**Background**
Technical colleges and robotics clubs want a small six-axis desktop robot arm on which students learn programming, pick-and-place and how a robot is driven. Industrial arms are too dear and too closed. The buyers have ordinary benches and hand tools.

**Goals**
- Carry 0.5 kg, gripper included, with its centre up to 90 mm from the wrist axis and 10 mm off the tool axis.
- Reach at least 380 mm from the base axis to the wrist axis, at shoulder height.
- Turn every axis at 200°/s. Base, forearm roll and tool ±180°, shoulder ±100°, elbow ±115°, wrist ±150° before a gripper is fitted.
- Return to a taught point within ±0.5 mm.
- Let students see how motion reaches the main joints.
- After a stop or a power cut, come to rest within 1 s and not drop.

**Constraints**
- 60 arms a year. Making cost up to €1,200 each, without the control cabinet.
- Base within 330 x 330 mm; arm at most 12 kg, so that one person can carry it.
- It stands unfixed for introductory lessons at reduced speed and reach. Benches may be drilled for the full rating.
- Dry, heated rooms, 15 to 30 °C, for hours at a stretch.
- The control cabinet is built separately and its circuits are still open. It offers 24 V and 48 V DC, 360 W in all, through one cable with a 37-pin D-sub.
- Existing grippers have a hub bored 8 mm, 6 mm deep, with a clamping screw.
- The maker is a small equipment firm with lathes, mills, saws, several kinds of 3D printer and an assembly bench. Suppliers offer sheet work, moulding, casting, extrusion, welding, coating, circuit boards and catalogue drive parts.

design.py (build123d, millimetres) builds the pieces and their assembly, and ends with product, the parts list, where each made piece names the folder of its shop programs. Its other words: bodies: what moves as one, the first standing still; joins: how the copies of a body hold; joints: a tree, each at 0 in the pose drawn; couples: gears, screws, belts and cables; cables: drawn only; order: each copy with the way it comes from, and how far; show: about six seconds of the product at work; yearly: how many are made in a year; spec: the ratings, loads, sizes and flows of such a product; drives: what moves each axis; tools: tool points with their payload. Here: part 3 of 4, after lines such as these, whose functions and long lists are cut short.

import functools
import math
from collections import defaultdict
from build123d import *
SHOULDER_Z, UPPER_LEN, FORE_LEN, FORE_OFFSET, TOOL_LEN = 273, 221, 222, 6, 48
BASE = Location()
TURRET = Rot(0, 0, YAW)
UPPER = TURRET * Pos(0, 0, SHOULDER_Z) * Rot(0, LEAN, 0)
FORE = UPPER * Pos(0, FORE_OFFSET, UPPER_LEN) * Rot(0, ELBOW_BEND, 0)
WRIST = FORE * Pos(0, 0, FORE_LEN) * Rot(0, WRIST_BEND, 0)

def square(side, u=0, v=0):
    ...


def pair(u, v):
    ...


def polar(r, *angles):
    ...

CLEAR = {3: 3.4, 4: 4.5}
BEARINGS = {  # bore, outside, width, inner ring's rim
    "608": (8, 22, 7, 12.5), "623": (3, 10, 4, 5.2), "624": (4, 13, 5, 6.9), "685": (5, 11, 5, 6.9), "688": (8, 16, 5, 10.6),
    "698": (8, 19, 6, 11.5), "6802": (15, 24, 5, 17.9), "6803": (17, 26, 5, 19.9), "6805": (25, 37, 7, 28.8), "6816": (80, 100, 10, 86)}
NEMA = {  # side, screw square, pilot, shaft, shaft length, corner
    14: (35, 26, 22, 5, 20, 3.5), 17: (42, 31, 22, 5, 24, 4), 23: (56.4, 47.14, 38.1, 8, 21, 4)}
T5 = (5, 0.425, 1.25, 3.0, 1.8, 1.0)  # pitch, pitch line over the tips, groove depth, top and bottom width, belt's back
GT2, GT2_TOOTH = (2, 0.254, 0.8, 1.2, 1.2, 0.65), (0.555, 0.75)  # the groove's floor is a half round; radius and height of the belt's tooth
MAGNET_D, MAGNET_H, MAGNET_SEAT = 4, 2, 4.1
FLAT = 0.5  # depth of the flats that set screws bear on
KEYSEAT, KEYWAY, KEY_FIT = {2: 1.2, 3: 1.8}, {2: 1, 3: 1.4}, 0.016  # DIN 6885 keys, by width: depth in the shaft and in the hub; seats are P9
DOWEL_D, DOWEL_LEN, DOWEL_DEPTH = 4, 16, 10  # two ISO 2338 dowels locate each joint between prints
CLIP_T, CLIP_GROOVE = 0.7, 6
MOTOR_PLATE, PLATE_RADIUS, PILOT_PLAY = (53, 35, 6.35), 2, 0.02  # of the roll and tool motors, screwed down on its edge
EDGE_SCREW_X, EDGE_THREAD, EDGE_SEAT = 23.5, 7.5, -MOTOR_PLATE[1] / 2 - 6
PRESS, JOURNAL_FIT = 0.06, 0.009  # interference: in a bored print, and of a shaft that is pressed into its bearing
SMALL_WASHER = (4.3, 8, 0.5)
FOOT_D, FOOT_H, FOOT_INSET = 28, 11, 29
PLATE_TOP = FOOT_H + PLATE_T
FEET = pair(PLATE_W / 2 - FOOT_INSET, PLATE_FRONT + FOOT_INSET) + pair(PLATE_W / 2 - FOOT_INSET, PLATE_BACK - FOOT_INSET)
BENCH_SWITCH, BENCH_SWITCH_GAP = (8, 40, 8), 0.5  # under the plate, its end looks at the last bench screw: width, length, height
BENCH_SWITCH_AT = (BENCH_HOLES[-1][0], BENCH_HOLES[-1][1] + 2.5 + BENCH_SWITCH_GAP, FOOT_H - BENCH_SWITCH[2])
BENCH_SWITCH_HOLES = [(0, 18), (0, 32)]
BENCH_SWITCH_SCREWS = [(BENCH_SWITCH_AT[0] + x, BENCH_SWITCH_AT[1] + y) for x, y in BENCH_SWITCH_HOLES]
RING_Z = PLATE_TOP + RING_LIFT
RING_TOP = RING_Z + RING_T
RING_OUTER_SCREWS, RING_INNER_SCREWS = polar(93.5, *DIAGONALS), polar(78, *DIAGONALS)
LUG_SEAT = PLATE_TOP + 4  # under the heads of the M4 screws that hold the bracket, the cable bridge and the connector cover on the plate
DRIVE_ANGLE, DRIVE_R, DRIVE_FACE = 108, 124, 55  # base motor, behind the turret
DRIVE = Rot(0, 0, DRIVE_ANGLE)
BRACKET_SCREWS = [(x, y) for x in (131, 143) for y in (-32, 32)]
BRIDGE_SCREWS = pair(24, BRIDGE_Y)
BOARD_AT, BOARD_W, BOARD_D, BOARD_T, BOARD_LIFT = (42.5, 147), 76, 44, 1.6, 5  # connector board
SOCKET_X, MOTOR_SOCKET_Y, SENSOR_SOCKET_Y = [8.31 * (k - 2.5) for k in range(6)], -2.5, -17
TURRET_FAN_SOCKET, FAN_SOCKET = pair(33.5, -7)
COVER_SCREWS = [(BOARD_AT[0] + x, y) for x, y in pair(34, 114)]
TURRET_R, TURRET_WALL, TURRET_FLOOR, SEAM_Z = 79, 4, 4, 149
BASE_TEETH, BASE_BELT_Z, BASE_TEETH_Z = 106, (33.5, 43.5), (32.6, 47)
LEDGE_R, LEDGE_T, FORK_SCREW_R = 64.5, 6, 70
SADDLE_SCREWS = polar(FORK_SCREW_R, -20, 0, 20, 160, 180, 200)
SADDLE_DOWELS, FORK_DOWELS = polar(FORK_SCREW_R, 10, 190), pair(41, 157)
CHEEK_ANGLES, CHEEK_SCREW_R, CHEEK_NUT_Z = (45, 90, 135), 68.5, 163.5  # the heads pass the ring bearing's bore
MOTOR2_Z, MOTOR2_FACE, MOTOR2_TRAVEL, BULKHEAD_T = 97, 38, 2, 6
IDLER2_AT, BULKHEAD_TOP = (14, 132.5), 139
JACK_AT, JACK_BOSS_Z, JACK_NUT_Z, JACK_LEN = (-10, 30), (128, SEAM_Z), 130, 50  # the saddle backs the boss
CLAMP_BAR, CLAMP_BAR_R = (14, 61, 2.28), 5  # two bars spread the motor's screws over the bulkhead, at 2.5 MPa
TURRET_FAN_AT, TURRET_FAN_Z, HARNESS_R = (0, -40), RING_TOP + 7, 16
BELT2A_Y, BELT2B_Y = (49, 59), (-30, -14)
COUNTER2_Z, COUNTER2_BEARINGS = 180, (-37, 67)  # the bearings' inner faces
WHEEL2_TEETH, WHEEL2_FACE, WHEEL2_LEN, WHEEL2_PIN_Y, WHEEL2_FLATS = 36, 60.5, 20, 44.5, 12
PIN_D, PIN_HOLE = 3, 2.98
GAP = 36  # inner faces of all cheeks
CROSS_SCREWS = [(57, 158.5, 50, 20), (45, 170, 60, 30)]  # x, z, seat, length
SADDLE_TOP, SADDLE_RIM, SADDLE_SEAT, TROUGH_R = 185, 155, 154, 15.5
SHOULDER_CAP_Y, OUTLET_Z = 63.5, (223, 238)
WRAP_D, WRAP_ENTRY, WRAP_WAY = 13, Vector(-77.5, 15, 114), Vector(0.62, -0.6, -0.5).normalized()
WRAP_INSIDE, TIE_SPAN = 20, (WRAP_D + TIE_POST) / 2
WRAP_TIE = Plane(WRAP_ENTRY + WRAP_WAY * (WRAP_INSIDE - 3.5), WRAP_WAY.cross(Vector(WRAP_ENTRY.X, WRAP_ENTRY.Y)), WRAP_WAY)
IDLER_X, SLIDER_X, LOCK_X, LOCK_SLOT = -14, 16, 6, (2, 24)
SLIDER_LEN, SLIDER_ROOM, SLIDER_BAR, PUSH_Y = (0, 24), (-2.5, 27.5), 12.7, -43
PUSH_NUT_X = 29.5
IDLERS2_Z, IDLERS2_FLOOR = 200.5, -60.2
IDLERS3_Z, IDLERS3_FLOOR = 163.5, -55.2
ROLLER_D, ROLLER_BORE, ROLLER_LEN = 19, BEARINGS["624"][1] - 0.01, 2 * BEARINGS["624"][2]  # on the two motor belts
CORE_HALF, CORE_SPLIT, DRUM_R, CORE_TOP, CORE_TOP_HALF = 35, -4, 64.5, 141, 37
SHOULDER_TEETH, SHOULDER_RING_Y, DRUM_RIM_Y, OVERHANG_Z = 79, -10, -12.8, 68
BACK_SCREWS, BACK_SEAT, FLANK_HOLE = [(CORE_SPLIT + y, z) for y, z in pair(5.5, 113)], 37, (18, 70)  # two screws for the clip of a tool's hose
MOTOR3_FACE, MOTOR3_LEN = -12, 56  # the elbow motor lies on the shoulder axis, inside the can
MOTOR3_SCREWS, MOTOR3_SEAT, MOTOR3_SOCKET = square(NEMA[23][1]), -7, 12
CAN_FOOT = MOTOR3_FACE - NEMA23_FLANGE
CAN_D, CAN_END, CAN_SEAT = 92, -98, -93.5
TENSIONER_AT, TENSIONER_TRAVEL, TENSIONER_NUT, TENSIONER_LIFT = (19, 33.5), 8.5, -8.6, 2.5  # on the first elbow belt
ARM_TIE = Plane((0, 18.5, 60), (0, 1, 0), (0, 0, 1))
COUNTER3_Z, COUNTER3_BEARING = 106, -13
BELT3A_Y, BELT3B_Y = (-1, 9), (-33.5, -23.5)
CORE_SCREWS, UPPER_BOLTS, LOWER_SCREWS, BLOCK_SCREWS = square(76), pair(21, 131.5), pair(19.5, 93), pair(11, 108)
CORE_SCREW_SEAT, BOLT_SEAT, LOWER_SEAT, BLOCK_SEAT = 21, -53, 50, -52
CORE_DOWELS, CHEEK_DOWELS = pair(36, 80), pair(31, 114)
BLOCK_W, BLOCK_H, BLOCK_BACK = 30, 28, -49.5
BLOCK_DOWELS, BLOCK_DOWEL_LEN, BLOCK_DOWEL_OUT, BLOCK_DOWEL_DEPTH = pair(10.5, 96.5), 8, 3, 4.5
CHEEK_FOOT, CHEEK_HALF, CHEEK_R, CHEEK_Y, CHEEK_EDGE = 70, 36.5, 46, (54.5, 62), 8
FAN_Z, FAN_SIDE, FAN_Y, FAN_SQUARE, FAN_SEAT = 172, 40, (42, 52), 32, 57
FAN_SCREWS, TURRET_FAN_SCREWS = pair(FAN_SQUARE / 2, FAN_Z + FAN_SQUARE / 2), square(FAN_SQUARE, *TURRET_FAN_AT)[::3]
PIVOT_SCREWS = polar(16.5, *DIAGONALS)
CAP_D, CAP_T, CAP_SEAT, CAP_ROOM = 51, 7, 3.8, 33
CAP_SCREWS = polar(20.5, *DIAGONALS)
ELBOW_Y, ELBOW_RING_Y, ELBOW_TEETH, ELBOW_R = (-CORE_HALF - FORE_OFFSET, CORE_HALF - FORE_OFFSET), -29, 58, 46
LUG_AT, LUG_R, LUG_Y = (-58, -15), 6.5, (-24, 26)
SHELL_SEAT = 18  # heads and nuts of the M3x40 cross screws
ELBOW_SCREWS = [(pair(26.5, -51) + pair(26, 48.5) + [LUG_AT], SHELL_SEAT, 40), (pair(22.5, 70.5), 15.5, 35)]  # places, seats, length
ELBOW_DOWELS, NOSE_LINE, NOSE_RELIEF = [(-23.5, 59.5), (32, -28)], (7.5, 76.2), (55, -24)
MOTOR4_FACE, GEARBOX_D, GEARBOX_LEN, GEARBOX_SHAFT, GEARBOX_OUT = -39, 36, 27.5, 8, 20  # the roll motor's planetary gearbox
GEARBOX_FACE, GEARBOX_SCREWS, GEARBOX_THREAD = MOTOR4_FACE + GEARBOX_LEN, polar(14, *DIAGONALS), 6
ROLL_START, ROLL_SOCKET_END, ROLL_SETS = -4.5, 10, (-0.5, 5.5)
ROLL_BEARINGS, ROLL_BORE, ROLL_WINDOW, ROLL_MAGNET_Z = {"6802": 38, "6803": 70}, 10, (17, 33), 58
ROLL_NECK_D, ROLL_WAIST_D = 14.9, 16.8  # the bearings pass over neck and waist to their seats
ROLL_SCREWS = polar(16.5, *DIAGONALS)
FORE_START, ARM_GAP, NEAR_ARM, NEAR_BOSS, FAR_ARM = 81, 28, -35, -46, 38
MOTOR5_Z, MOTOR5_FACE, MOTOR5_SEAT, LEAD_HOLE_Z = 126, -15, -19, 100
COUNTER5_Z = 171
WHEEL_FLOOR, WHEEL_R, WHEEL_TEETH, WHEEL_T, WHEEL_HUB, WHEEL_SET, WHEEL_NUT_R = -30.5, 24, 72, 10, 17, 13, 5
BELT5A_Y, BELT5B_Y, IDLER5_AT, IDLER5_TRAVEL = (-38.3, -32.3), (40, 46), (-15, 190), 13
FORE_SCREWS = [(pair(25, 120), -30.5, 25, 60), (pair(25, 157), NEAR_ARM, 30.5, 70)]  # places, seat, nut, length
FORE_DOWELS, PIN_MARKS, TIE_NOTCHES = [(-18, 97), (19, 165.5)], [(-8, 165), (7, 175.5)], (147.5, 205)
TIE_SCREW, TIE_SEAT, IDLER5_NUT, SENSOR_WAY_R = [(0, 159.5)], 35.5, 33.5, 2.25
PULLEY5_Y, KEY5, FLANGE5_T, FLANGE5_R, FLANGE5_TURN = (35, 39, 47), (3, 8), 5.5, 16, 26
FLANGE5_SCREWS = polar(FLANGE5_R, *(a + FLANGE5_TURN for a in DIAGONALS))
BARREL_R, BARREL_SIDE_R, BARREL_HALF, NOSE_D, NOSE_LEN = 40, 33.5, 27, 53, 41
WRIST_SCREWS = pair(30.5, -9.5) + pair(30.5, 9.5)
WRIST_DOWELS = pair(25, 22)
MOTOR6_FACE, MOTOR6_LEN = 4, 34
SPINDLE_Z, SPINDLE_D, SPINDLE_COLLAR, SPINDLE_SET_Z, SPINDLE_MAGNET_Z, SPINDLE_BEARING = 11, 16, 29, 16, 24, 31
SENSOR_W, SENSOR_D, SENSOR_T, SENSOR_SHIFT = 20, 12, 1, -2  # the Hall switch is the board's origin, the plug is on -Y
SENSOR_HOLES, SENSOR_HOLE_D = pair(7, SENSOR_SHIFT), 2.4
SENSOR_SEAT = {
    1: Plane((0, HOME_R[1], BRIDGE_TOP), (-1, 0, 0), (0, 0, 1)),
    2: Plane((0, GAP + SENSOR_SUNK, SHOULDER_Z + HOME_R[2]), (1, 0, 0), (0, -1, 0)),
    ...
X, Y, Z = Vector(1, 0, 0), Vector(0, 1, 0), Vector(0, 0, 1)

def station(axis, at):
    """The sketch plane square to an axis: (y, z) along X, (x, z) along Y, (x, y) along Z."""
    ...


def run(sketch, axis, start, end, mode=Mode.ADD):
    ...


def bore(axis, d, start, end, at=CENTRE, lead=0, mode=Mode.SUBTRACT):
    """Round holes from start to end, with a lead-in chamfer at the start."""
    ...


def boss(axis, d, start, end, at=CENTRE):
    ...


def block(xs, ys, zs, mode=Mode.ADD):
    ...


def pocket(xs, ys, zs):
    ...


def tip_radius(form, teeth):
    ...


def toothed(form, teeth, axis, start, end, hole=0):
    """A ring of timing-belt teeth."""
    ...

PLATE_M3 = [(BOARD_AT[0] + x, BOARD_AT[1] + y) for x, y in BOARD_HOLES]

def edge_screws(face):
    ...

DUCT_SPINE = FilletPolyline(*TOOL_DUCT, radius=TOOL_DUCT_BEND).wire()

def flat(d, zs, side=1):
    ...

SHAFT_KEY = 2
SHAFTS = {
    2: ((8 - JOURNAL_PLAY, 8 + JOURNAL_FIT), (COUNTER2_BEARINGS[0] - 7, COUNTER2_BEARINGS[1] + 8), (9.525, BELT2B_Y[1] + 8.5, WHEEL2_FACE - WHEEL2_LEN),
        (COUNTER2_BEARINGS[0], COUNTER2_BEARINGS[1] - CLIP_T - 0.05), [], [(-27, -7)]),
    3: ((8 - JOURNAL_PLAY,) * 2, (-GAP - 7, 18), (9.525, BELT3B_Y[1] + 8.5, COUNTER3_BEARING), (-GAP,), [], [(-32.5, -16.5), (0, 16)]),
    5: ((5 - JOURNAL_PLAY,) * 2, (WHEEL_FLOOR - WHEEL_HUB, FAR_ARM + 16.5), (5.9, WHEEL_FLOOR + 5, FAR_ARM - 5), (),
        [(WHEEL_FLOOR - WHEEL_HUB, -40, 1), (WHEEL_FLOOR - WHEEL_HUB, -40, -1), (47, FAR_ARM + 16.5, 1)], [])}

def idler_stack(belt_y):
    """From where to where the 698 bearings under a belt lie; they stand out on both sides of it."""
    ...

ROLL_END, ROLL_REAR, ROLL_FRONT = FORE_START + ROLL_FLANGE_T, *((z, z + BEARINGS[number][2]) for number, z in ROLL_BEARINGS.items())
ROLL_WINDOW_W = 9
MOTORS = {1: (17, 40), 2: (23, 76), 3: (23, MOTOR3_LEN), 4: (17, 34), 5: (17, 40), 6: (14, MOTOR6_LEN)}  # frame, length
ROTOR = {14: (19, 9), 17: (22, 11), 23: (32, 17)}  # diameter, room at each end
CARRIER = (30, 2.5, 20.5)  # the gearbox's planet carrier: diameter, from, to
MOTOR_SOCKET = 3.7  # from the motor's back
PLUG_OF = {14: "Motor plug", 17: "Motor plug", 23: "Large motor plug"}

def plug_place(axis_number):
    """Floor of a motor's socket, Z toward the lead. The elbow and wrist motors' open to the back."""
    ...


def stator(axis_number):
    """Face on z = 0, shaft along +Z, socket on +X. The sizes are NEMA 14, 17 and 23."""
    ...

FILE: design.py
def rotor(axis_number):
    nema, length = MOTORS[axis_number]
    shaft, out = NEMA[nema][3:5]
    with BuildPart() as part:
        boss(Z, shaft, 1 - length, out)
        boss(Z, ROTOR[nema][0], ROTOR[nema][1] - length, -ROTOR[nema][1])
        flat(shaft, (3, out))
    return part.part


def geared_motor():
    """The roll motor with its gearbox."""
    with BuildPart() as case:
        add(stator(4))
        boss(Z, ROTOR[17][0] + 1, 1 - MOTORS[4][1], 0)
        boss(Z, GEARBOX_D, 0, GEARBOX_LEN)
        boss(Z, NEMA[17][2], GEARBOX_LEN, GEARBOX_LEN + 2)
        bore(Z, CARRIER[0] + 0.4, CARRIER[1] - 0.5, CARRIER[2] + 0.5)
        bore(Z, GEARBOX_SHAFT + 0.1, GEARBOX_LEN + 2, CARRIER[2])
        bore(Z, 3, GEARBOX_LEN, GEARBOX_LEN - GEARBOX_THREAD, GEARBOX_SCREWS)
    return case.part


def gearbox_output():
    with BuildPart() as part:
        boss(Z, *CARRIER)
        boss(Z, GEARBOX_SHAFT, CARRIER[1], GEARBOX_LEN + GEARBOX_OUT)
        flat(GEARBOX_SHAFT, (GEARBOX_LEN + 5, GEARBOX_LEN + GEARBOX_OUT))
    return part.part


PULLEYS = {  # form, teeth, bore, belt width, hub, set screw, keyway's depth, flanges
    "Pulley T5 12": (T5, 12, 5, 10, 16, 3, 0, 2), "Pulley GT2 20": (GT2, 20, 5, 6, 16, 3, 0, 2),
    "Pulley T5 14": (T5, 14, 8, 10, 18, 4, KEYWAY[SHAFT_KEY], 2), "Pulley T5 14 wide": (T5, 14, 8, 16, 18, 4, KEYWAY[SHAFT_KEY], 2),
    "Pulley T5 32": (T5, 32, 8, 10, 22, 4, KEYWAY[SHAFT_KEY], 1)}
HUB_LEN, SET_SCREW_LEN, SHORT_SET_SCREW = 7, 5, 4


@functools.cache
def pulley(name):
    form, teeth, d, belt, hub, screw, keyway, flanges = PULLEYS[name]
    flange, end = max(2 * tip_radius(form, teeth) + 3.6, hub + 1), HUB_LEN + belt + 2
    with BuildPart() as part:
        toothed(form, teeth, Z, HUB_LEN + 1, end)
        boss(Z, hub, 0, HUB_LEN)
        boss(Z, flange, HUB_LEN, HUB_LEN + 1)
        if flanges == 2:
            boss(Z, flange, end, end + 1)
        bore(Z, d + 0.02, 0, end + 1)
        if keyway:
            pocket((0, d / 2 + keyway), (-SHAFT_KEY / 2, SHAFT_KEY / 2), (0, end + 1))
        bore(X, screw, 0, hub, [(0, HUB_LEN / 2)])
    return part.part


def grommet():
    with BuildPart() as part:
        with BuildSketch(station(Y, 2.6)):
            with Locations((0, sum(ROLL_WINDOW) / 2)):
                for wall, mode in ((-PRESS / 2, Mode.ADD), (0.7, Mode.SUBTRACT)):
                    SlotOverall(ROLL_WINDOW[1] - ROLL_WINDOW[0] - 2 * wall, ROLL_WINDOW_W - 2 * wall, rotation=90, mode=mode)
        extrude(amount=-5.4)
        bore(Z, ROLL_NECK_D - 0.1, 0, ROLL_END, mode=Mode.INTERSECT)
        bore(Z, ROLL_BORE, 0, ROLL_END)
    return part.part


def bench_switch():
    """Its sensing face is the end at y = 0; the screws' heads lie flush in its underside."""
    width, length, height = BENCH_SWITCH
    with BuildPart() as part:
        block((-width / 2, width / 2), (0, length), (0, height))
        bore(Z, CLEAR[3], 0, height, BENCH_SWITCH_HOLES, lead=1.67)
    return part.part


def fan():
    with BuildPart() as part:
        with BuildSketch():
            RectangleRounded(FAN_SIDE, FAN_SIDE, 3.5)
            Circle(FAN_SIDE / 2 - 1, mode=Mode.SUBTRACT)
            Circle(10)
            with PolarLocations(14.5, 7):
                Rectangle(11, 2.5, rotation=25)
            with Locations(*square(FAN_SQUARE)):
                Circle(CLEAR[3] / 2, mode=Mode.SUBTRACT)
        extrude(amount=FAN_Y[1] - FAN_Y[0])
    return part.part


def belt_spans(wheels, grow):
    """The straight runs round wheels (u, v, radius), anticlockwise; an idler on the belt's back has a negative radius."""
    spans = []
    for (au, av, ar), (bu, bv, br) in zip(wheels, wheels[1:] + wheels[:1]):
        a, b = Vector(au, av), Vector(bu, bv)
        out = (b - a).normalized().rotate(Axis.Z, -math.degrees(math.acos((ar - br) / (b - a).length)))
        spans.append((a + out * (ar + grow), b + out * (br + grow), out))
    return spans


def belt(form, wheels, axis, edges):  # the teeth that are in mesh are left out
    pitch, _, depth, top, bottom, back = form
    with BuildPart() as part:
        with BuildSketch(station(axis, edges[0])) as band:
            for grow, mode in ((back, Mode.ADD), (0, Mode.SUBTRACT)):
                spans = belt_spans(wheels, grow)
                with BuildLine():
                    for (start, end, _), following in zip(spans, spans[1:] + spans[:1]):
                        Line(start, end)
                        TangentArc(end, following[0], tangent=end - start)
                make_face(mode=mode)
            teeth = []
            for start, end, out in spans:
                for k in range(1, int((end - start).length / pitch) + 1):
                    at = start + (end - start).normalized() * k * pitch
                    if (end - at).length > pitch / 2 and all((at - Vector(u, v)).length > r + depth + 0.6 for u, v, r in wheels if (u, v) != IDLER2_AT):
                        teeth.append(Location(at, math.degrees(math.atan2(out.Y, out.X))))
            if teeth:
                with Locations(*teeth):
                    if form is GT2:
                        with Locations((GT2_TOOTH[0] - GT2_TOOTH[1], 0)):
                            Circle(GT2_TOOTH[0])
                    else:
                        Polygon((0.2, 0.45 * top), (0.05 - depth, 0.42 * bottom), (0.05 - depth, -0.42 * bottom), (0.2, -0.45 * top), align=None)
        run(band.sketch, axis, *edges)
    return part.part


def omega(ring_z, teeth, idlers_z, pinion_z):
    idler = -BEARINGS["698"][1] / 2 - T5[5]
    return [(0, ring_z, tip_radius(T5, teeth)), (IDLER_X, idlers_z, idler), (0, pinion_z, tip_radius(T5, 14)), (SLIDER_X, idlers_z, idler)]


BELTS = {
    "Base belt": (T5, [(0, 0, tip_radius(T5, BASE_TEETH)), (DRIVE_R, 0, tip_radius(T5, 12))], Z, BASE_BELT_Z),
    "Shoulder motor belt": (T5, [(0, COUNTER2_Z, tip_radius(T5, WHEEL2_TEETH)), (0, MOTOR2_Z, tip_radius(T5, 14)), (*IDLER2_AT, ROLLER_D / 2 + T5[2] - 0.05)], Y, BELT2A_Y),
    "Shoulder belt": (T5, omega(SHOULDER_Z, SHOULDER_TEETH, IDLERS2_Z, COUNTER2_Z), Y, BELT2B_Y),
    "Elbow motor belt": (T5, [(0, COUNTER3_Z, tip_radius(T5, 32)), (0, 0, tip_radius(T5, 14)), (*TENSIONER_AT, -ROLLER_D / 2 - T5[5])], Y, BELT3A_Y),
    "Elbow belt": (T5, omega(UPPER_LEN, ELBOW_TEETH, IDLERS3_Z, COUNTER3_Z), Y, BELT3B_Y),
    "Wrist motor belt": (GT2, [(0, COUNTER5_Z, tip_radius(GT2, WHEEL_TEETH)), (0, MOTOR5_Z, tip_radius(GT2, 20))], Y, BELT5A_Y),
    "Wrist belt": (GT2, [(0, FORE_LEN, tip_radius(GT2, WHEEL_TEETH)), (*IDLER5_AT, -BEARINGS["623"][1] / 2 - GT2[5]), (0, COUNTER5_Z, tip_radius(GT2, 20))], Y, BELT5B_Y)}

# ================================================================ where each copy sits, in the order of assembly
FRAME = {"base": BASE, "base rotor": DRIVE, "turret": TURRET, "shoulder rotor": TURRET, "shoulder shaft": TURRET,
         "upper arm": UPPER, "elbow rotor": UPPER, "elbow shaft": UPPER, "elbow body": FORE, "forearm": FORE,
         "wrist rotor": FORE, "wrist shaft": FORE, "wrist": WRIST, "tool": WRIST}
PLACES, BODIES, JOINS = defaultdict(list), {body: [] for body in FRAME}, []


def point(frame, p):
    return [round(v, 3) for v in (frame * Pos(*p)).position]


def heading(frame, way):
    return [round(v, 5) for v in (frame * Pos(*way)).position - frame.position]


def seat(axis, at, way, p=(0, 0), x_dir=None):
    """A place on a station, its Z along way."""
    return Location(Plane(station(axis, at).from_local_coords(p), x_dir or (Z if axis is X else X), axis * way))


def fit(kind, body, place=Location(), into=None, join="press", frame=None):
    """Notes one copy on its body, and gives its name."""
    PLACES[kind].append((frame or FRAME[body]) * place)
    name = f"{kind}-{len(PLACES[kind])}"
    BODIES[body].append(name)
    if into:
        JOINS.append([name, into, join])
    return name


def put(names, body=None, way=None, travel=60, frame=None):
    step = {"put": [names] if isinstance(names, str) else names}
    return step | {"from": heading(frame or FRAME[body], way), "travel": travel} if way else step


def lay(kind, body, way=None, travel=60, place=Location(), **joined):
    return put(fit(kind, body, place, **joined), body, way, travel, joined.get("frame"))


def group(name, steps, body, way, travel):
    return [{"group": name, "steps": steps}, put("@" + name, body, way, travel)]


def drive_in(kind, body, axis, at, way, places, travel=60, **joined):
    """Screws, nuts, washers and the like: they come from the side that way points to."""
    return put([fit(kind, body, seat(axis, at, way, p), **joined) for p in places], body, axis * way, travel, joined.get("frame"))


def inserts(d, host, body, axis, at, way, places):
    return drive_in(f"Insert M{d}", body, axis, at, way, places, 20, into=host)


def trapped_nuts(body, at, way, places):
    return put([fit("Lock nut M3", body, seat(Y, at, way, p, Z)) for p in places], body, Y * way, 30)


def bearing(number, fixed, host, turning, shaft, axis, floor, way, p=(0, 0), travel=40):
    """It stands on floor and comes from way."""
    place = seat(axis, floor, way, p)
    rings = [fit(f"Bearing {number} outer", fixed, place, into=host), fit(f"Bearing {number} inner", turning, place, into=shaft, frame=FRAME[fixed])]
    return put(rings, fixed, axis * way, travel)


def plug_in(number, name, body, place, frame=None):
    return lay(PLUG_OF[MOTORS[number][0]], body, Z, 15, into=f"{name} motor-1", frame=(frame or FRAME[body]) * place * plug_place(number))


def motor(number, name, fixed, turning, place, turn=0, frame=None, plugged=True):
    steps = [put([fit(f"{name} motor", fixed, place, frame=frame), fit(f"{name} rotor", turning, place * Rot(0, 0, turn), frame=frame)])]
    nema, length = MOTORS[number]
    if plugged:
        steps.append(plug_in(number, name, fixed, place, frame))
    if nema == 17:
        steps.append(drive_in("Motor screw", fixed, Z, 2.5 - length, -1, square(NEMA[17][1]), frame=(frame or FRAME[fixed]) * place))
    return steps


def pulley_on(name, body, axis, belt_edge, way, p=(0, 0), comes=None, keyed=False):
    """Its hub lies before the belt's edge, its teeth run on along way; a set screw bears on the key, or on the shaft's flat."""
    d, screw = PULLEYS[name][2], PULLEYS[name][5]
    place = seat(axis, belt_edge - way * (HUB_LEN + 1.5), way, p)
    tip, length = (d / 2 - KEYSEAT[SHAFT_KEY] + SHAFT_KEY, SHORT_SET_SCREW) if keyed else (d / 2 - FLAT, SET_SCREW_LEN)
    grub = place * seat(X, tip + length, 1, (0, HUB_LEN / 2))
    return [lay(name, body, axis * (comes or way), 70, place), lay(f"Set screw M{screw}x{length}", body, X, 30, grub)]


def shaft_key(shaft, body, z, ys):
    return lay(f"Key {SHAFT_KEY}x{ys[1] - ys[0]:g}", body, X, 10, seat(Y, ys[0], 1, (4 - KEYSEAT[SHAFT_KEY], z)), into=shaft)


def dowels(host, body, axis, face, way, places):
    """Pressed half their length into the host."""
    return drive_in(f"Dowel {DOWEL_D}x{DOWEL_LEN}", body, axis, face - way * DOWEL_LEN / 2, way, places, 30, into=host)


def roller(name, body, y, p, way, travel):
    """An idler roller, pressed on its two bearings, their flanges outward."""
    steps = [lay("Idler roller", body, place=seat(Y, y, 1, p))]
    for k, side in enumerate((-1, 1)):
        steps.append(lay("Idler 624", body, Y * side, 15, seat(Y, y + k * ROLLER_LEN, -side, p), into=steps[0]["put"][0]))
    return group(name, steps, body, way, travel)


def wind(name, body, place=Location()):
    return {"put": [fit(name, body, place)], "in_place": "wound"}


def sensor(number, body):
    plane = SENSOR_SEAT[number]
    return [lay("Sensor board", body, plane.z_dir, 40, Location(plane)),
            drive_in("Sensor screw", body, Z, SENSOR_T, 1, SENSOR_HOLES, 40, frame=FRAME[body] * Location(plane))]

def magnet(host, body, axis, face, way, p):
    return drive_in("Magnet", body, axis, face - way * MAGNET_H, way, [p], 20, into=host, join="glue")


def strip(name, host, body, way):
    return lay(f"{name} home strip", body, way, 20, into=host, join="glue")


def pivot(kind, body, face, way, screw_len):
    return [lay(kind, body, Y * way, 30, seat(Y, face, way)),
            drive_in(f"Screw M3x{screw_len}", body, Y, face - way * (screw_len + 0.2), -way, PIVOT_SCREWS)]


def cap_inserts(host, body, face, way, z):
    return inserts(3, host, body, Y, face, way, [(x, z + v) for x, v in CAP_SCREWS])


def cap(body, face, way, z):
    return [lay("Joint cap", body, Y * way, 30, seat(Y, face, way, (0, z))),
            drive_in("Screw M3x8", body, Y, face + way * CAP_SEAT, way, [(x, z + v) for x, v in CAP_SCREWS])]


def e_clip(body, y, z):
    return lay("E-clip", body, -X, 20, seat(Y, y, 1, (0, z)))


def idlers(name, cheek, body, z, floor, belt_y, lock_len, push_len):
    """A fixed and a sliding stud on a belt cheek, each with its stack of 698 bearings, and the screw that pushes the slider."""
    both, (start, end), width = [(IDLER_X, z), (SLIDER_X, z)], idler_stack(belt_y), BEARINGS["698"][2]
    return [
        put(fit("Nut M4", body, seat(X, PUSH_NUT_X, 1, (PUSH_Y, z), Y)), body, Y, 30),
        lay("Slider", body, Y, 30, Pos(0, 0, z)),
        lay(f"{name} idler bush", body, Y, 30, seat(Y, -GAP, -1, both[0]), into=cheek),
        drive_in(f"{name} idler stud", body, Y, 0, 1, both),
        drive_in("Washer M4", body, Y, floor, -1, both + [(LOCK_X, z)]),
        drive_in(f"Screw M4x{lock_len}", body, Y, floor - 0.8, -1, [(LOCK_X, z)]),
        drive_in("Screw M4x12", body, Y, floor - 0.8, -1, both),
        *[drive_in("Idler 698", body, Y, start + k * width, 1, both) for k in range(round((end - start) / width))],
        put([fit("E-clip", body, seat(Y, end, 1, p, -Z)) for p in both], body, Z, 20),
        drive_in(f"Screw M4x{push_len}", body, X, SLIDER_LEN[1] + push_len, 1, [(PUSH_Y, z)])]


def slot_screws(length, body, axis, at, places, travel=60, frame=None):
    """M4 screws that clamp over a slot, each on a small washer."""
    return [drive_in("Small washer M4", body, axis, at, 1, places, travel, frame=frame),
            drive_in(f"Screw M4x{length}", body, axis, at + SMALL_WASHER[2], 1, places, travel, frame=frame)]


def tie(body, plane, *bound):
    name = fit("Cable tie", body, Location(plane))
    JOINS.extend([name, other, "tie"] for other in bound)
    return {"put": [name], "in_place": "tied"}


def cheek_nuts(side):
    places = [(angle, *polar(CHEEK_SCREW_R, angle)[0]) for angle in (side * a for a in CHEEK_ANGLES)]
    return [lay("Nut M3", "turret", Vector(x, y).normalized(), 25, Location((x, y, CHEEK_NUT_Z), angle)) for angle, x, y in places]


def cheek_screws(side):
    return [*[drive_in(f"Screw M3x{length}", "turret", Y, side * y, side, pair(x, z)) for x, z, y, length in CROSS_SCREWS],
            drive_in("Screw M3x25", "turret", Z, SEAM_Z - LEDGE_T, -1, polar(CHEEK_SCREW_R, *(side * a for a in CHEEK_ANGLES)), 150)]


def base_steps():
    motor_place = seat(Z, DRIVE_FACE, -1, (DRIVE_R, 0), -Y)
    return [
        lay("Base plate", "base"),
        drive_in("Foot", "base", Z, 0, 1, FEET) | {"from": [0, 0, -1]},
        drive_in("Screw M4x10", "base", Z, FOOT_H - 4, -1, FEET),
        lay("Bench switch", "base", -Z, 40, Pos(*BENCH_SWITCH_AT)),
        drive_in("Countersunk screw M3x12", "base", Z, BENCH_SWITCH_AT[2], -1, BENCH_SWITCH_SCREWS),
        *group("cable bridge", [lay("Cable bridge", "base"), lay("Clamp pad", "base", -Z, 20, into="Cable bridge-1", join="glue")], "base", Z, 60),
        drive_in("Screw M4x10", "base", Z, LUG_SEAT, 1, BRIDGE_SCREWS),
        *sensor(1, "base"),
        drive_in("Board spacer", "base", Z, PLATE_TOP, 1, PLATE_M3),
        lay("Connector board", "base", Z, 40, Pos(*BOARD_AT, PLATE_TOP + BOARD_LIFT)),
        drive_in("Screw M3x12", "base", Z, PLATE_TOP + BOARD_LIFT + BOARD_T, 1, PLATE_M3),
        *group("base drive", [
            *motor(1, "Base", "base", "base rotor", motor_place, -90, DRIVE, plugged=False),
            *pulley_on("Pulley T5 12", "base rotor", Z, BASE_BELT_Z[1], -1, (DRIVE_R, 0)),
            lay("Motor bracket", "base", -Z, frame=DRIVE),
            drive_in("Screw M3x8", "base", Z, DRIVE_FACE - 4, -1, square(NEMA[17][1], DRIVE_R), frame=DRIVE)], "base", Z, 110),
        *slot_screws(10, "base", Z, LUG_SEAT, BRACKET_SCREWS, 110, DRIVE),
        plug_in(1, "Base", "base", motor_place, DRIVE),
        drive_in("Ring spacer", "base", Z, PLATE_TOP, 1, RING_OUTER_SCREWS)]


def upper_arm_steps():
    body, near, far, counter = "upper arm", "Upper arm belt half-1", "Upper arm far half-1", (0, COUNTER3_Z)
    shaft, keys, idler_y = "Elbow countershaft-1", SHAFTS[3][5], CORE_SPLIT + SMALL_WASHER[2] + TENSIONER_LIFT
    return [
        lay("Upper arm belt half", body),
        inserts(4, near, body, Y, -GAP, -1, LOWER_SCREWS),
        inserts(4, near, body, Y, CORE_SPLIT, 1, CORE_SCREWS),
        inserts(3, near, body, X, BACK_SEAT, 1, BACK_SCREWS[:1]),
        dowels(near, body, Y, -GAP, -1, CHEEK_DOWELS),
        dowels(near, body, Y, CORE_SPLIT, 1, CORE_DOWELS),
        drive_in("Nut M4", body, Y, TENSIONER_NUT, -1, [TENSIONER_AT]),
        bearing("608", body, near, "elbow shaft", None, Y, COUNTER3_BEARING + 7, -1, counter),
        *group("elbow countershaft", [
            lay("Elbow countershaft", "elbow shaft", place=seat(Y, 0, 1, counter)),
            shaft_key(shaft, "elbow shaft", COUNTER3_Z, keys[0]),
            *pulley_on("Pulley T5 14", "elbow shaft", Y, BELT3B_Y[1], -1, counter, keyed=True),
            e_clip("elbow shaft", -GAP, COUNTER3_Z)], body, -Y, 70),
        shaft_key(shaft, "elbow shaft", COUNTER3_Z, keys[1]),
        *group("elbow motor", [
            *motor(3, "Elbow", body, "elbow rotor", seat(Y, MOTOR3_FACE, 1, x_dir=-Z), -90),
            *pulley_on("Pulley T5 14", "elbow rotor", Y, BELT3A_Y[0], 1)], body, -Y, 70),
        drive_in("Washer M4", body, Y, MOTOR3_SEAT, 1, MOTOR3_SCREWS),
        drive_in("Screw M4x20", body, Y, MOTOR3_SEAT + 0.8, 1, MOTOR3_SCREWS),
        drive_in("Standoff", body, Y, CAN_FOOT, -1, MOTOR3_SCREWS),
        wind("Elbow motor belt", body),
        *pulley_on("Pulley T5 32", "elbow shaft", Y, BELT3A_Y[1], -1, counter, comes=1, keyed=True),
        drive_in("Small washer M4", body, Y, CORE_SPLIT, 1, [TENSIONER_AT]),
        drive_in("Idler spacer", body, Y, idler_y - TENSIONER_LIFT, 1, [TENSIONER_AT]),
        *roller("elbow tensioner", body, idler_y, TENSIONER_AT, Y, 30),
        drive_in("Screw M4x25", body, Y, idler_y + ROLLER_LEN, 1, [TENSIONER_AT]),
        *group("upper arm far half", [
            lay("Upper arm far half", body),
            inserts(4, far, body, Y, CORE_SPLIT, -1, UPPER_BOLTS),
            inserts(4, far, body, Y, GAP, 1, LOWER_SCREWS + UPPER_BOLTS),
            inserts(3, far, body, X, BACK_SEAT, 1, BACK_SCREWS[1:]),
            dowels(far, body, Y, GAP, 1, CHEEK_DOWELS),
            strip("Shoulder", far, body, Y),
            tie(body, ARM_TIE, far),
            *pivot("Pivot", body, CORE_HALF, 1, 8)], body, Y, 50),
        drive_in("Screw M4x30", body, Y, CORE_SCREW_SEAT, 1, CORE_SCREWS),
        drive_in("Screw M3x6", body, X, BACK_SEAT, 1, BACK_SCREWS)]


def turret_steps():
    body, turret, saddle, far, near = "turret", "Turret-1", "Fork saddle-1", "Far fork cheek-1", "Belt fork cheek-1"
    counter, shaft, shoulder = (0, COUNTER2_Z), "Shoulder countershaft-1", (0, SHOULDER_Z)
    motor_place, back = seat(Y, MOTOR2_FACE, 1, (0, MOTOR2_Z), -X), MOTOR2_FACE + BULKHEAD_T
    return [
        lay("Turret", body),
        inserts(3, turret, body, Z, SEAM_Z, 1, SADDLE_SCREWS),
        inserts(4, turret, body, Z, RING_TOP, -1, RING_INNER_SCREWS),
        {"put": inserts(4, turret, body, Y, MOTOR2_FACE, -1, [IDLER2_AT])["put"], "path": [heading(TURRET, -Y * 15), [0, 0, 40]]},
        dowels(turret, body, Z, SEAM_Z, 1, SADDLE_DOWELS),
        strip("Base", turret, body, -Z),
        inserts(3, turret, body, Z, TURRET_FAN_Z, 1, TURRET_FAN_SCREWS),
        drive_in("Fan", body, Z, TURRET_FAN_Z, 1, [TURRET_FAN_AT], 130),
        drive_in("Screw M3x16", body, Z, TURRET_FAN_Z + FAN_Y[1] - FAN_Y[0], 1, TURRET_FAN_SCREWS, 130),
        lay("Nut M4", body, -Y, 15, seat(Z, JACK_NUT_Z, 1, JACK_AT, Y)),
        *group("shoulder motor", [
            *motor(2, "Shoulder", body, "shoulder rotor", motor_place, 180, plugged=False),
            *pulley_on("Pulley T5 14", "shoulder rotor", Y, BELT2A_Y[0], 1, (0, MOTOR2_Z))], body, -Y, 160),
        *[{"put": [fit("Clamp bar", body, seat(Y, back, 1, (x, z)))], "path": [heading(TURRET, X * math.copysign(4, x)), [0, 0, 100]]}
          for x, z in pair(NEMA[23][1] / 2, MOTOR2_Z)],
        drive_in("Button screw M4x16", body, Y, back + CLAMP_BAR[2], 1, square(NEMA[23][1], 0, MOTOR2_Z)),
        {"put": plug_in(2, "Shoulder", body, motor_place)["put"], "path": [heading(TURRET, -X * 10), [0, 0, 80]]},
        wind("Shoulder motor belt", body),
        *roller("shoulder idler", body, BELT2A_Y[0], IDLER2_AT, Z, 30),
        drive_in("Screw M4x35", body, Y, TURRET_R - TURRET_WALL - 1, 1, [IDLER2_AT]),
        *group("saddle", [
            lay("Fork saddle", body),
            *[inserts(3, saddle, body, Y, side * GAP, side, [p for x, z, _, _ in CROSS_SCREWS for p in pair(x, z)]) for side in (-1, 1)],
            *[dowels(saddle, body, Y, side * GAP, side, FORK_DOWELS) for side in (-1, 1)]], body, Z, 40),
        drive_in("Screw M3x10", body, Z, SADDLE_SEAT, 1, SADDLE_SCREWS),
        *group("shoulder countershaft", [
            lay("Shoulder countershaft", "shoulder shaft", place=seat(Y, 0, 1, counter)),
            lay("Shoulder wheel", "shoulder shaft", Y, 50, seat(Y, WHEEL2_FACE, -1, counter)),
            drive_in("Dowel", "shoulder shaft", X, -WHEEL2_FLATS, 1, [(WHEEL2_PIN_Y, COUNTER2_Z)], into=shaft),
            shaft_key(shaft, "shoulder shaft", COUNTER2_Z, SHAFTS[2][5][0]),
            *pulley_on("Pulley T5 14 wide", "shoulder shaft", Y, BELT2B_Y[1], -1, counter, keyed=True),
            e_clip("shoulder shaft", COUNTER2_BEARINGS[0], COUNTER2_Z), e_clip("shoulder shaft", COUNTER2_BEARINGS[1] - CLIP_T, COUNTER2_Z)], body, Y, 130),
        drive_in(f"Screw M4x{JACK_LEN}", body, Z, MOTOR2_Z + NEMA[23][0] / 2 + JACK_LEN, 1, [JACK_AT]),
        *group("far fork cheek", [
            lay("Far fork cheek", body),
            cap_inserts(far, body, SHOULDER_CAP_Y, 1, SHOULDER_Z),
            *cheek_nuts(1),
            bearing("608", body, far, "shoulder shaft", shaft, Y, COUNTER2_BEARINGS[1] + 7, -1, counter, 60),
            bearing("6805", body, far, "upper arm", None, Y, GAP + 7, -1, shoulder),
            *sensor(2, body)], body, Y, 70),
        *cheek_screws(1),
        *group("upper arm", upper_arm_steps(), body, -Y, 130),
        wind("Shoulder belt", body),
        *group("belt fork cheek", [
            lay("Belt fork cheek", body),
            *cheek_nuts(-1),
            bearing("608", body, near, "shoulder shaft", None, Y, COUNTER2_BEARINGS[0] - 7, 1, counter),
            bearing("6816", body, near, "upper arm", "Motor can-1", Y, -GAP - 10, 1, shoulder),
            *idlers("Shoulder", near, body, IDLERS2_Z, IDLERS2_FLOOR, BELT2B_Y, 20, 25)], body, -Y, 100),
        *cheek_screws(-1),
        lay("Motor can", "upper arm", -Y, 90),
        drive_in("Screw M4x16", "upper arm", Y, CAN_SEAT, -1, MOTOR3_SCREWS),
        put([fit("Inner ring", body), fit("Outer ring", "base")], body, -Z, 30),
        drive_in("Countersunk screw M4x16", body, Z, RING_Z, -1, RING_INNER_SCREWS)]


def wrist_steps():
    body, near, far = "wrist", "Wrist belt half-1", "Wrist far half-1"
    return [
        lay("Wrist belt half", body),
        *pivot("Pivot", body, -BARREL_HALF, -1, 6),
        dowels(near, body, Y, 0, 1, WRIST_DOWELS),
        *sensor(6, body),
        *group("tool drive", [
            *motor(6, "Tool", body, "tool", Pos(0, 0, MOTOR6_FACE), -90),
            lay("Tool motor plate", body, Z, 40, Pos(0, 0, MOTOR6_FACE)),
            drive_in("Screw M3x10", body, Z, MOTOR6_FACE + MOTOR_PLATE[2], 1, square(NEMA[14][1])),
            lay("Tool spindle", "tool", Z, 40),
            drive_in("Set screw M3x5", "tool", Y, FLAT - 2.5 - SET_SCREW_LEN, -1, [(0, SPINDLE_SET_Z)]),
            magnet("Tool spindle-1", "tool", Y, -SPINDLE_D / 2, -1, (0, SPINDLE_MAGNET_Z)),
            bearing("688", body, None, "tool", "Tool spindle-1", Z, SPINDLE_BEARING, 1)], body, Y, 50),
        drive_in("Screw M3x12", body, Y, EDGE_SEAT, -1, edge_screws(MOTOR6_FACE)),
        *group("wrist far half", [
            lay("Wrist far half", body),
            *pivot("Wrist pivot", body, BARREL_HALF, 1, 6),
            strip("Wrist", far, body, Y),
            trapped_nuts(body, SHELL_SEAT, 1, WRIST_SCREWS)], body, Y, 50),
        drive_in("Screw M3x40", body, Y, -SHELL_SEAT, -1, WRIST_SCREWS)]


def forearm_steps():
    body, near, far = "forearm", "Forearm belt half-1", "Forearm far half-1"
    counter, wrist, wheel, key_floor = (0, COUNTER5_Z), (0, FORE_LEN), WHEEL_FLOOR - 0.5, BEARINGS["6805"][0] / 2 - KEYSEAT[KEY5[0]]
    return [
        lay("Forearm belt half", body),
        cap_inserts(near, body, NEAR_BOSS, -1, FORE_LEN),
        inserts(3, near, body, Y, 0, 1, TIE_SCREW),
        dowels(near, body, Y, 0, 1, FORE_DOWELS),
        inserts(3, near, body, Z, ROLL_END, -1, [p for p in ROLL_SCREWS if p[1] < 0]),
        bearing("685", body, near, "wrist shaft", None, Y, WHEEL_FLOOR + 5, -1, counter),
        bearing("6805", body, near, "wrist", None, Y, -ARM_GAP - 7, 1, wrist),
        *group("wrist motor", [
            *motor(5, "Wrist", body, "wrist rotor", seat(Y, MOTOR5_FACE, -1, (0, MOTOR5_Z), Z), -90),
            *pulley_on("Pulley GT2 20", "wrist rotor", Y, BELT5A_Y[1], -1, (0, MOTOR5_Z))], body, Y, 70),
        drive_in("Screw M3x8", body, Y, MOTOR5_SEAT, -1, square(NEMA[17][1], 0, MOTOR5_Z)),
        lay("Wrist countershaft", "wrist shaft", Y, 90, seat(Y, 0, 1, counter)),
        *group("wrist", wrist_steps(), body, Y, 70),
        *group("forearm far half", [
            lay("Forearm far half", body),
            inserts(3, far, body, Z, ROLL_END, -1, [p for p in ROLL_SCREWS if p[1] > 0]),
            bearing("685", body, far, "wrist shaft", None, Y, FAR_ARM - 5, 1, counter),
            bearing("6805", body, far, "wrist", None, Y, ARM_GAP + 7, -1, wrist),
            *sensor(5, body),
            *[trapped_nuts(body, y, 1, places) for places, _, y, _ in FORE_SCREWS],
            drive_in("Nut M3", body, Y, IDLER5_NUT, -1, [IDLER5_AT], 30),
            drive_in("Idler shim", body, Y, FAR_ARM, 1, [IDLER5_AT]),
            *[drive_in("Idler 623", body, Y, BELT5B_Y[0] - 1 + 4 * k, 1, [IDLER5_AT]) for k in (0, 1)],
            drive_in("Screw M3x16", body, Y, BELT5B_Y[1] + 1, 1, [IDLER5_AT])], body, Y, 70),
        *[drive_in(f"Screw M3x{length}", body, Y, y, -1, places, 80) for places, y, _, length in FORE_SCREWS],
        drive_in("Screw M3x40", body, Y, TIE_SEAT, 1, TIE_SCREW),
        drive_in("Shim", "wrist shaft", Y, WHEEL_FLOOR, -1, [counter]),
        wind("Wrist motor belt", body),
        *group("wrist wheel", [
            lay("Wrist wheel", "wrist shaft", place=seat(Y, wheel, -1, counter)),
            put([fit("Nut M3", "wrist shaft", seat(X, side * WHEEL_NUT_R, side, (wheel - WHEEL_SET, COUNTER5_Z), Y)) for side in (-1, 1)], body, -Y, 20)], body, -Y, 40),
        *[drive_in("Set screw M3x10", "wrist shaft", X, side * (12.5 - FLAT), side, [(wheel - WHEEL_SET, COUNTER5_Z)], 30) for side in (-1, 1)],
        drive_in("Shim", "wrist shaft", Y, FAR_ARM, 1, [counter]),
        *pulley_on("Pulley GT2 20", "wrist shaft", Y, BELT5B_Y[1], -1, counter, comes=1),
        lay("Wrist pulley", "wrist", Y, 30, into="Wrist pivot-1"),
        *[lay(f"Key {KEY5[0]}x{KEY5[1]}", "wrist", Y, 20, seat(Y, PULLEY5_Y[2] - KEY5[1], 1, (side * key_floor, 0), X * side)) for side in (-1, 1)],
        wind("Wrist belt", body),
        lay("Wrist pulley flange", "wrist", Y, 30, seat(Y, PULLEY5_Y[2], 1) * Rot(0, 0, -FLANGE5_TURN)),
        drive_in("Flange screw", "wrist", Y, PULLEY5_Y[2] + FLANGE5_T - 2, 1, FLANGE5_SCREWS)]


def elbow_steps():
    body, near, far, shaft = "elbow body", "Elbow belt half-1", "Elbow far half-1", "Roll shaft-1"
    return [
        *forearm_steps(),
        lay("Roll shaft", "forearm", -Z, 30),
        drive_in("Button screw M3x8", "forearm", Z, FORE_START, -1, ROLL_SCREWS, 100),
        lay("Grommet", "forearm", Y, 20, into=shaft),
        bearing("6803", body, None, "forearm", shaft, Z, ROLL_FRONT[1], -1, travel=90),
        bearing("6802", body, None, "forearm", shaft, Z, ROLL_REAR[1], -1, travel=60),
        lay("Circlip", "forearm", -Z, 50, Pos(0, 0, ROLL_REAR[0] - 1)),
        strip("Roll", shaft, "forearm", -X),
        *group("roll motor", [
            *motor(4, "Roll", body, "forearm", Pos(0, 0, MOTOR4_FACE), 90),
            lay("Roll motor plate", body, Z, 40, Pos(0, 0, GEARBOX_FACE)),
            drive_in("Screw M3x10", body, Z, GEARBOX_FACE + MOTOR_PLATE[2], 1, GEARBOX_SCREWS)], body, -Z, 40),
        drive_in(f"Set screw M4x{SHORT_SET_SCREW}", "forearm", Y, GEARBOX_SHAFT / 2 - FLAT + SHORT_SET_SCREW, 1, [(0, z) for z in ROLL_SETS], 30),
        *group("elbow belt half", [
            lay("Elbow belt half", body),
            dowels(near, body, Y, 0, 1, ELBOW_DOWELS),
            *pivot("Pivot", body, ELBOW_Y[0], -1, 8)], body, -Y, 60),
        drive_in("Screw M3x12", body, Y, EDGE_SEAT, -1, edge_screws(GEARBOX_FACE)),
        *group("elbow far half", [
            lay("Elbow far half", body),
            *pivot("Pivot", body, ELBOW_Y[1], 1, 8),
            *sensor(4, body),
            strip("Elbow", far, body, Y),
            *[trapped_nuts(body, y, 1, places) for places, y, _ in ELBOW_SCREWS]], body, Y, 60),
        *[drive_in(f"Screw M3x{length}", body, Y, -y, -1, places) for places, y, length in ELBOW_SCREWS],
        drive_in("Bumper", body, Z, LUG_AT[1] + LUG_R, -1, [(LUG_AT[0] + 1, 20)], into=far, join="glue") | {"from": heading(FORE, Z)}]


def upper_cheek_steps():
    body, far, near, carrier, elbow = "upper arm", "Vented upper cheek-1", "Belt upper cheek-1", "Bearing block-1", (0, UPPER_LEN)
    return [
        *group("vented cheek", [
            lay("Vented upper cheek", body),
            cap_inserts(far, body, CHEEK_Y[1], 1, UPPER_LEN),
            bearing("6805", body, far, "elbow body", None, Y, GAP + 7, -1, elbow),
            *sensor(3, body),
            lay("Fan", body, -Y, 30, seat(Y, FAN_Y[0], 1, (0, FAN_Z))),
            *group("fan cover", [lay("Fan cover", body), inserts(3, "Fan cover-1", body, Y, FAN_Y[0], 1, FAN_SCREWS)], body, -Y, 30),
            drive_in("Screw M3x20", body, Y, FAN_SEAT, 1, FAN_SCREWS)], body, Y, 40),
        drive_in("Screw M4x20", body, Y, LOWER_SEAT, 1, LOWER_SCREWS + UPPER_BOLTS),
        *group("forearm", elbow_steps(), body, -Y, 20),
        wind("Elbow belt", body),
        *group("belt cheek", [
            lay("Belt upper cheek", body),
            cap_inserts(near, body, -CHEEK_Y[1], -1, UPPER_LEN),
            bearing("6805", body, near, "elbow body", None, Y, -GAP - 7, 1, elbow),
            *group("bearing block", [
                lay("Bearing block", body),
                inserts(4, carrier, body, Y, BLOCK_BACK, -1, BLOCK_SCREWS),
                drive_in(f"Dowel {PIN_D}x{BLOCK_DOWEL_LEN}", body, Y, BLOCK_BACK + BLOCK_DOWEL_LEN - BLOCK_DOWEL_OUT, -1, BLOCK_DOWELS, 20, into=carrier),
                bearing("608", body, carrier, "elbow shaft", None, Y, -GAP - 7, 1, (0, COUNTER3_Z))], body, Y, 30),
            drive_in("Screw M4x8", body, Y, BLOCK_SEAT, -1, BLOCK_SCREWS),
            *idlers("Elbow", near, body, IDLERS3_Z, IDLERS3_FLOOR, BELT3B_Y, 16, 16)], body, -Y, 50),
        drive_in("Screw M4x20", body, Y, -LOWER_SEAT, -1, LOWER_SCREWS),
        drive_in("Screw M4x55", body, Y, BOLT_SEAT, -1, UPPER_BOLTS, 80)]


# The leads are laid in as each link is closed. Set screws, and screws in studs and plain nuts, go in with a threadlocker for use near plastics.
# The belts are tensioned last, when every shaft has both its bearings.
ORDER = [
    *base_steps(),
    *group("turret", turret_steps(), "base", Z, 120),
    *[{"put": [fit("Countersunk screw M4x20", "base", Pos(x, y, RING_TOP))], "path": [[0, 0, 30], [round(x), round(y), 0]]} for x, y in RING_OUTER_SCREWS],
    wind("Base belt", "base", DRIVE),
    *upper_cheek_steps(),
    {"put": [fit("Spiral wrap", "turret")], "in_place": "wound"},
    tie("turret", WRAP_TIE, "Spiral wrap-1", "Turret-1"),
    *cap("turret", SHOULDER_CAP_Y, 1, SHOULDER_Z),
    *cap("upper arm", CHEEK_Y[1], 1, UPPER_LEN),
    *cap("upper arm", -CHEEK_Y[1], -1, UPPER_LEN),
    *cap("forearm", NEAR_BOSS, -1, FORE_LEN),
    lay("Connector cover", "base", Z, 45),
    drive_in("Screw M4x10", "base", Z, LUG_SEAT, 1, COVER_SCREWS),
    lay("Hatch", "turret", -Y, 40, into="Turret-1", join="snap")]

# ================================================================ harness
# Contacts are crimped on and pushed into their plugs after the leads are threaded.
# Stops are (body, point in the whole product's frame). The leads run side by side along the trunk, and each leaves it for its own plug.
def on(body, *points):
    return [(body, Vector(point(FRAME[body], p))) for p in points]


def ways(stops):
    """The direction at each stop: that of the circle through it and its neighbours."""
    steps = [b - a for (_, a), (_, b) in zip(stops, stops[1:])]
    inner = [(a.normalized() * b.length + b.normalized() * a.length).normalized() for a, b in zip(steps, steps[1:])]
    return [steps[0].normalized(), *inner, steps[-1].normalized()]


def lane(stops, u, v):
    """The same way, shifted sideways without twist."""
    side, shifted = X, []
    for (body, p), way in zip(stops, ways(stops)):
        side = (side - way * side.dot(way)).normalized()
        shifted.append((body, p + side * u + way.cross(side) * v))
    return shifted


WRAP_START, WRAP_BEND = WRAP_ENTRY + WRAP_WAY * WRAP_INSIDE, WRAP_ENTRY - WRAP_WAY * 9
WRAP_SPINE = Wire([Line(WRAP_START, WRAP_BEND).edge(),
                   Spline(WRAP_BEND, (-88.6, 41.7, 136), (-82, 58.3, 161), (-58, 76, 191), (-36, 84, 208), (-16, 82, 222),
                          tangents=(-WRAP_WAY, (0.75, -0.4, 0.52))).edge()])
WRAPPED = on("turret", *[WRAP_SPINE @ (k / 12) for k in range(13)])
SLEEVED = on("forearm", (0, 30, 102), (0, 39, 113), (-4, 43, 138), (-15, 47, 166), (-28, 52, 189), (-42, 52, 203), (-53, 44, 207), (-51, 36.5, 205), (-43, 35.5, 200), (-35.5, 34, 193))
TRUNK = {
    "turret": on("base", (0, 23, 23), (0, 10, 28)) + on("turret", (-6, 0, 43), (-24, -6, 56), (-47, -10, 72), (-56, -5, 94)) + WRAPPED
    + on("turret", (-6, 73, 228.3), (-1.5, 60, 232.3), (0, 53.5, 247), (0, 52.5, 259), (0, 47, 269)),
    "shoulder": on("upper arm", (0, 35, 0), (0, 23, 5), (0, 18.5, 17)),
    "upper arm": on("upper arm", (0, 18.5, 45), (0, 18.8, 76), (0, 22.5, 92), (0, 34, 106), (0, 47, 119), (1, 49.7, 133)),
    "duct": on("upper arm", (5.5, 49.7, 141.5), (14, 49.7, 144), (24, 49.7, 148), (28, 49.7, 158), (28, 49.7, 176), (28, 49.7, 193), (22.5, 49.7, 204),
               (13, 50, 211.5), (4, 46.5, 218)),
    "elbow": on("elbow body", (0, 30, 1), (-2, 20, 3), (-9, 13, 3), (-19, 6, 3), (-27, 0, 7), (-29, 2, 15), (-22, 9, 16), (-12, 14, 12)),  # slack for the roll
    "forearm": on("forearm", (-2, 14.5, 13.5), (0, 11.5, 21), (0, 5, 26.5), (0, 0.5, 35), (0, 0, 48), (0, 0, 70), (0, 0, 84), (0, 4.5, 95.5), (0, 16, 100)),
    "loop": SLEEVED,
    "wrist": on("forearm", *[DUCT_SPINE @ (k / 24) for k in range(25)], (-5, -39.5, FORE_LEN)) + on("wrist", (0, -32, 0))}  # the wires twist in the pivot


def trunk(last, u, v):
    names = list(TRUNK)
    return lane([stop for name in names[:names.index(last) + 1] for stop in TRUNK[name]], u, v)


def from_board(x, y, arch, under, shift=0):
    """Up from a socket, down in an arch, and flat on the plate under the ring bearing and the bridge."""
    x, y, top, low = BOARD_AT[0] + x, BOARD_AT[1] + y, PLATE_TOP + BOARD_LIFT + BOARD_T, PLATE_TOP + 1.75
    out = x + shift
    return on("base", (x, y, top + 0.3), (x, y, top + 8), (x + shift / 2, y - arch, top + 8 + arch), (out, y - 2 * arch, top + 8),
              (out, y - 2 * arch - 4, low + 4), (out, 108, low + 0.3), (out - 2, 101, low), ((out + under) / 2, 84, low), (under + 1.5, 68, low), (under, 58, low),
              (under, 47, low), (0.85 * under, 40, low))


def to_sensor(number, body):
    plug = SENSOR_SHIFT - SENSOR_D / 2
    return on(body, *[SENSOR_SEAT[number].from_local_coords((0, y, SENSOR_T + 1.3)) for y in (plug - 2, plug + 1)])


def lead(d, stops, finish="black rubber"):
    return {"d": d, "finish": finish, "through": [[body, [round(c, 2) for c in p], [round(c, 3) for c in way]] for (body, p), way in zip(stops, ways(stops))]}


def wires(d, stops, *colours):
    """Loose wires, side by side; at both ends they spread to their pins."""
    turn, leads = 360 / len(colours), []
    for k, colour in enumerate(colours):
        close, spread = (lane(stops, *polar(pitch / 2 / math.sin(math.radians(turn / 2)), 90 + k * turn)[0]) for pitch in (d, 2))
        leads.append(lead(d, spread[:1] + close[1:-1] + spread[-1:], f"{colour} plastic"))
    return leads


def motor_way(number, under, rest):
    return from_board(SOCKET_X[number - 1], MOTOR_SOCKET_Y, 12, under) + rest


def sensor_start(number, under):
    return from_board(SOCKET_X[number - 1], SENSOR_SOCKET_Y, 6, under, 3 if number < 4 else -3)


def sensor_wires(number, body, stops):
    return wires(0.8, stops + to_sensor(number, body), "#801818", "black", "grey")


def spiral_wrap(wall=0.7, pitch=11, gap=1.2):
    count, side, rails = 2 * int(4 * WRAP_SPINE.length / pitch), X, [[], [], [], []]
    for k in range(count + 1):
        at = k / count
        way = WRAP_SPINE % at
        side = (side - way * side.dot(way)).normalized()
        out = side.rotate(Axis((0, 0, 0), way), 45 * k)
        for rail, (r, along) in zip(rails, ((0, -1), (0, 1), (wall, 1), (wall, -1))):
            rail.append(WRAP_SPINE @ at + out * (WRAP_D / 2 - r) + way * along * (pitch - gap) / 2)
    arcs = [[Edge.make_three_point_arc(*rail[k:k + 3]) for rail in rails] for k in range(0, count, 2)]
    ends = [Face(Wire.make_polygon([rail[k] for rail in rails])) for k in (0, -1)]
    return Solid(Shell([Face.make_surface_from_curves(a, b) for four in arcs for a, b in zip(four, four[1:] + four[:1])] + ends)).fix()


# The cabinet (left out) holds two supplies of 360 W together, six step drivers and the controller. One 37-way cable brings all of this to
# the D-sub on the connector board:
#   48 V, 5 A, chopped by drivers 2 and 3: at 200 degrees a second the shoulder motor turns at 484 rpm and induces 24 V.
#   24 V, 5 A, chopped by drivers 1, 4, 5 and 6.
#   Four wires go to each motor (AWG 22 to the NEMA 23s, AWG 26 to the rest, AWG 28 to the tool); plugs and tracks bear the motors' rated current.
#   To keep the motors below what PETG bears, the drivers give, in amperes a phase:
#     at peak, for seconds   1.68  2.3  2.1  1.33  0.8  0.8
#     moving                 1.25  1.6  1.8  1.0   0.5  0.6
#     standing               0.6   1.5  1.2  0.8   0.3  0.45
#   Warm, the shoulder and elbow motors then each lose 6.5 W in their windings and up to 3 W in their iron; each has its fan.
#   24 V hold, fused at 1.5 A, live when stopped: through a diode to each driver; it carries the six standing currents (23 W).
#   24 V auxiliary, fused at 0.3 A on the board, live when stopped: the fans in turret and upper arm (60 mA, two wires each) and the six Hall home
#   switches (5 mA, three wires each, pin for pin), whose open drains go to the controller's home inputs and their pull-ups.
#   The bench switch (10 mA, three wires) shares this supply. Without its signal the controller keeps to the limits for an arm that stands loose.
# The stop button opens the loop of a timed safety relay. Its prompt contact makes the controller ramp all axes to rest in 0.5 s, at peak current:
# from 200 degrees a second, level and loaded, that asks 12.8 of the shoulder's 20 N m. After 0.6 s its delayed contacts cut both motor rails and
# the drivers' step inputs. No winding is switched: on the hold rail all six drivers keep their phase and standing current, which holds
#     shoulder 14.8 N m against 10.2, elbow 5.1 against 3.3, roll 0.87 and wrist 0.83 against 0.44, tool 0.08 against 0.05.
# The cabinet takes its mains through a 600 VA standby supply, whose mains-fail contact lies in that loop: a power cut is the same stop, and
# leaves ten minutes to lower the arm. There are no brakes and no encoders, so the arm is folded to its rest pose before it is switched off.
MOTOR1_PLUG = (DRIVE_R, NEMA[17][0] / -2 - 6, DRIVE_FACE + MOTORS[1][1] - MOTOR_SOCKET)
CABLES = [
    lead(2.6, motor_way(1, 0, [])[:2] + on("base", (17, 138.5, 40), (7, 128, 42.5), (-1, 126, 44), (-6, 127, 55), (0, 129, 70), (3, 131, 83))
         + on("base", *[point(DRIVE, Vector(MOTOR1_PLUG) - Y * out) for out in (6, 0)])),

    lead(3.4, motor_way(2, -10.5, trunk("turret", -1.7, 1.7)[:4])
         + on("turret", (-38, -16, 66), (-47, -25, 80), (-42, -33, 94), (-33, -34.3, 97), (-26.2, -34.3, 97))),
    lead(3.4, motor_way(3, -4.5, trunk("turret", 1.7, 1.7))
         + on("upper arm", (0, 35, -2), (0, 23, -7), (0, 15, -20), (0, 4, -30.5), (0, -8, -32), (0, -46, -32.5), (0, -72, -32.5),
              (0, -80, -29.5), (0, -83, -22.3), (0, -80, -15), (0, -73, -MOTOR3_SOCKET), (0, -67, -MOTOR3_SOCKET))),
    *wires(1.1, motor_way(4, 1, trunk("duct", -1.7, -1.7))
           + on("elbow body", (1, 31, -2), (1, 23, -7), (1, 23, -14), (1, 23, -40), (1, 23, -54), (3.5, 23.3, -61), (13, 23.5, -66.2), (25, 21.5, -69),
                (33.5, 12, -69.3), (32.5, 3, -69.3), (27, 0, -69.3)), "red", "white", "blue", "black"),
    lead(2.6, motor_way(5, 6, trunk("forearm", 1.7, -1.7))
         + on("forearm", (2, 28, 100), (4.5, 34.5, 110), (4.5, 35, 135), (2, 32, 146), (0, 27, 150), (0, 24.3, 150))),
    *wires(0.8, motor_way(6, 11, trunk("wrist", 0.7, 0.55))
           + on("wrist", (1.5, -24.5, -0.5), (7, -20, 0), (15, -20, 0), (20, -15, -1), (20.5, -7, -4), (23.5, -2, -11), (25, 0, -19), (22.5, 0, -25.5), (16, 0, -26.3)),
           "black", "black", "black", "black"),
    *sensor_wires(1, "base", sensor_start(1, 0)[:7] + on("base", (7, 86, 19.5), (0, 72, 21), (0, 65, 27.5))),
    *sensor_wires(2, "turret", sensor_start(2, -7.5) + trunk("turret", -3.4, 3.4)[:-2]
                  + on("turret", (0, 55, 266), (0, 50, 283), (0, 48.5, 293), (0, 43.5, 298.5), (0, 38.2, 303))),
    *sensor_wires(3, "upper arm", sensor_start(3, -1.5) + trunk("duct", 0, 3.7)[:-1]
                  + on("upper arm", (3, 50, 222), (0, 48.5, 234), (0, 48, 242.5), (0, 43, 244.5), (0, 38.8, 244.5))),
    *sensor_wires(4, "elbow body", sensor_start(4, 3.5) + trunk("duct", 3.7, 0)
                  + on("elbow body", (3, 30, 1), (5, 18, 4), (13.5, 7, 18), (16.3, 2.5, 33), (16.3, 2.5, 45), (13, 6.5, 49), (4, 11.5, 47.3))),
    *sensor_wires(5, "forearm", sensor_start(5, 8.5) + trunk("forearm", -1.5, 0.8)
                  + on("forearm", (1, 27, 100), (7, 33, 110), (16, 30, 130), (17.5, 30, 147), (17.5, 30, 165), (17.5, 30, 182))),
    *sensor_wires(6, "wrist", sensor_start(6, 13.3) + trunk("wrist", -0.8, -0.6)
                  + on("wrist", (0, -24.5, 2), (0, -20.5, 7), (0, -19, 11.5), (0, -15, 12.3))),
    *wires(0.8, from_board(*FAN_SOCKET, 9, 15.1, -8.2) + trunk("upper arm", 3.4, -3.4)
           + on("upper arm", (0, 48, 141), (0, 45, 147), (0, 45, FAN_Z - FAN_SIDE / 2)), "#801818", "black"),
    *wires(0.8, from_board(*TURRET_FAN_SOCKET, 9, -14, 9.5) + trunk("turret", -4.5, -1)[:3]
           + on("turret", (-11, -5, 47), (-13, -12, 46), (-13, TURRET_FAN_AT[1] + FAN_SIDE / 2, TURRET_FAN_Z + 6)), "#801818", "black"),
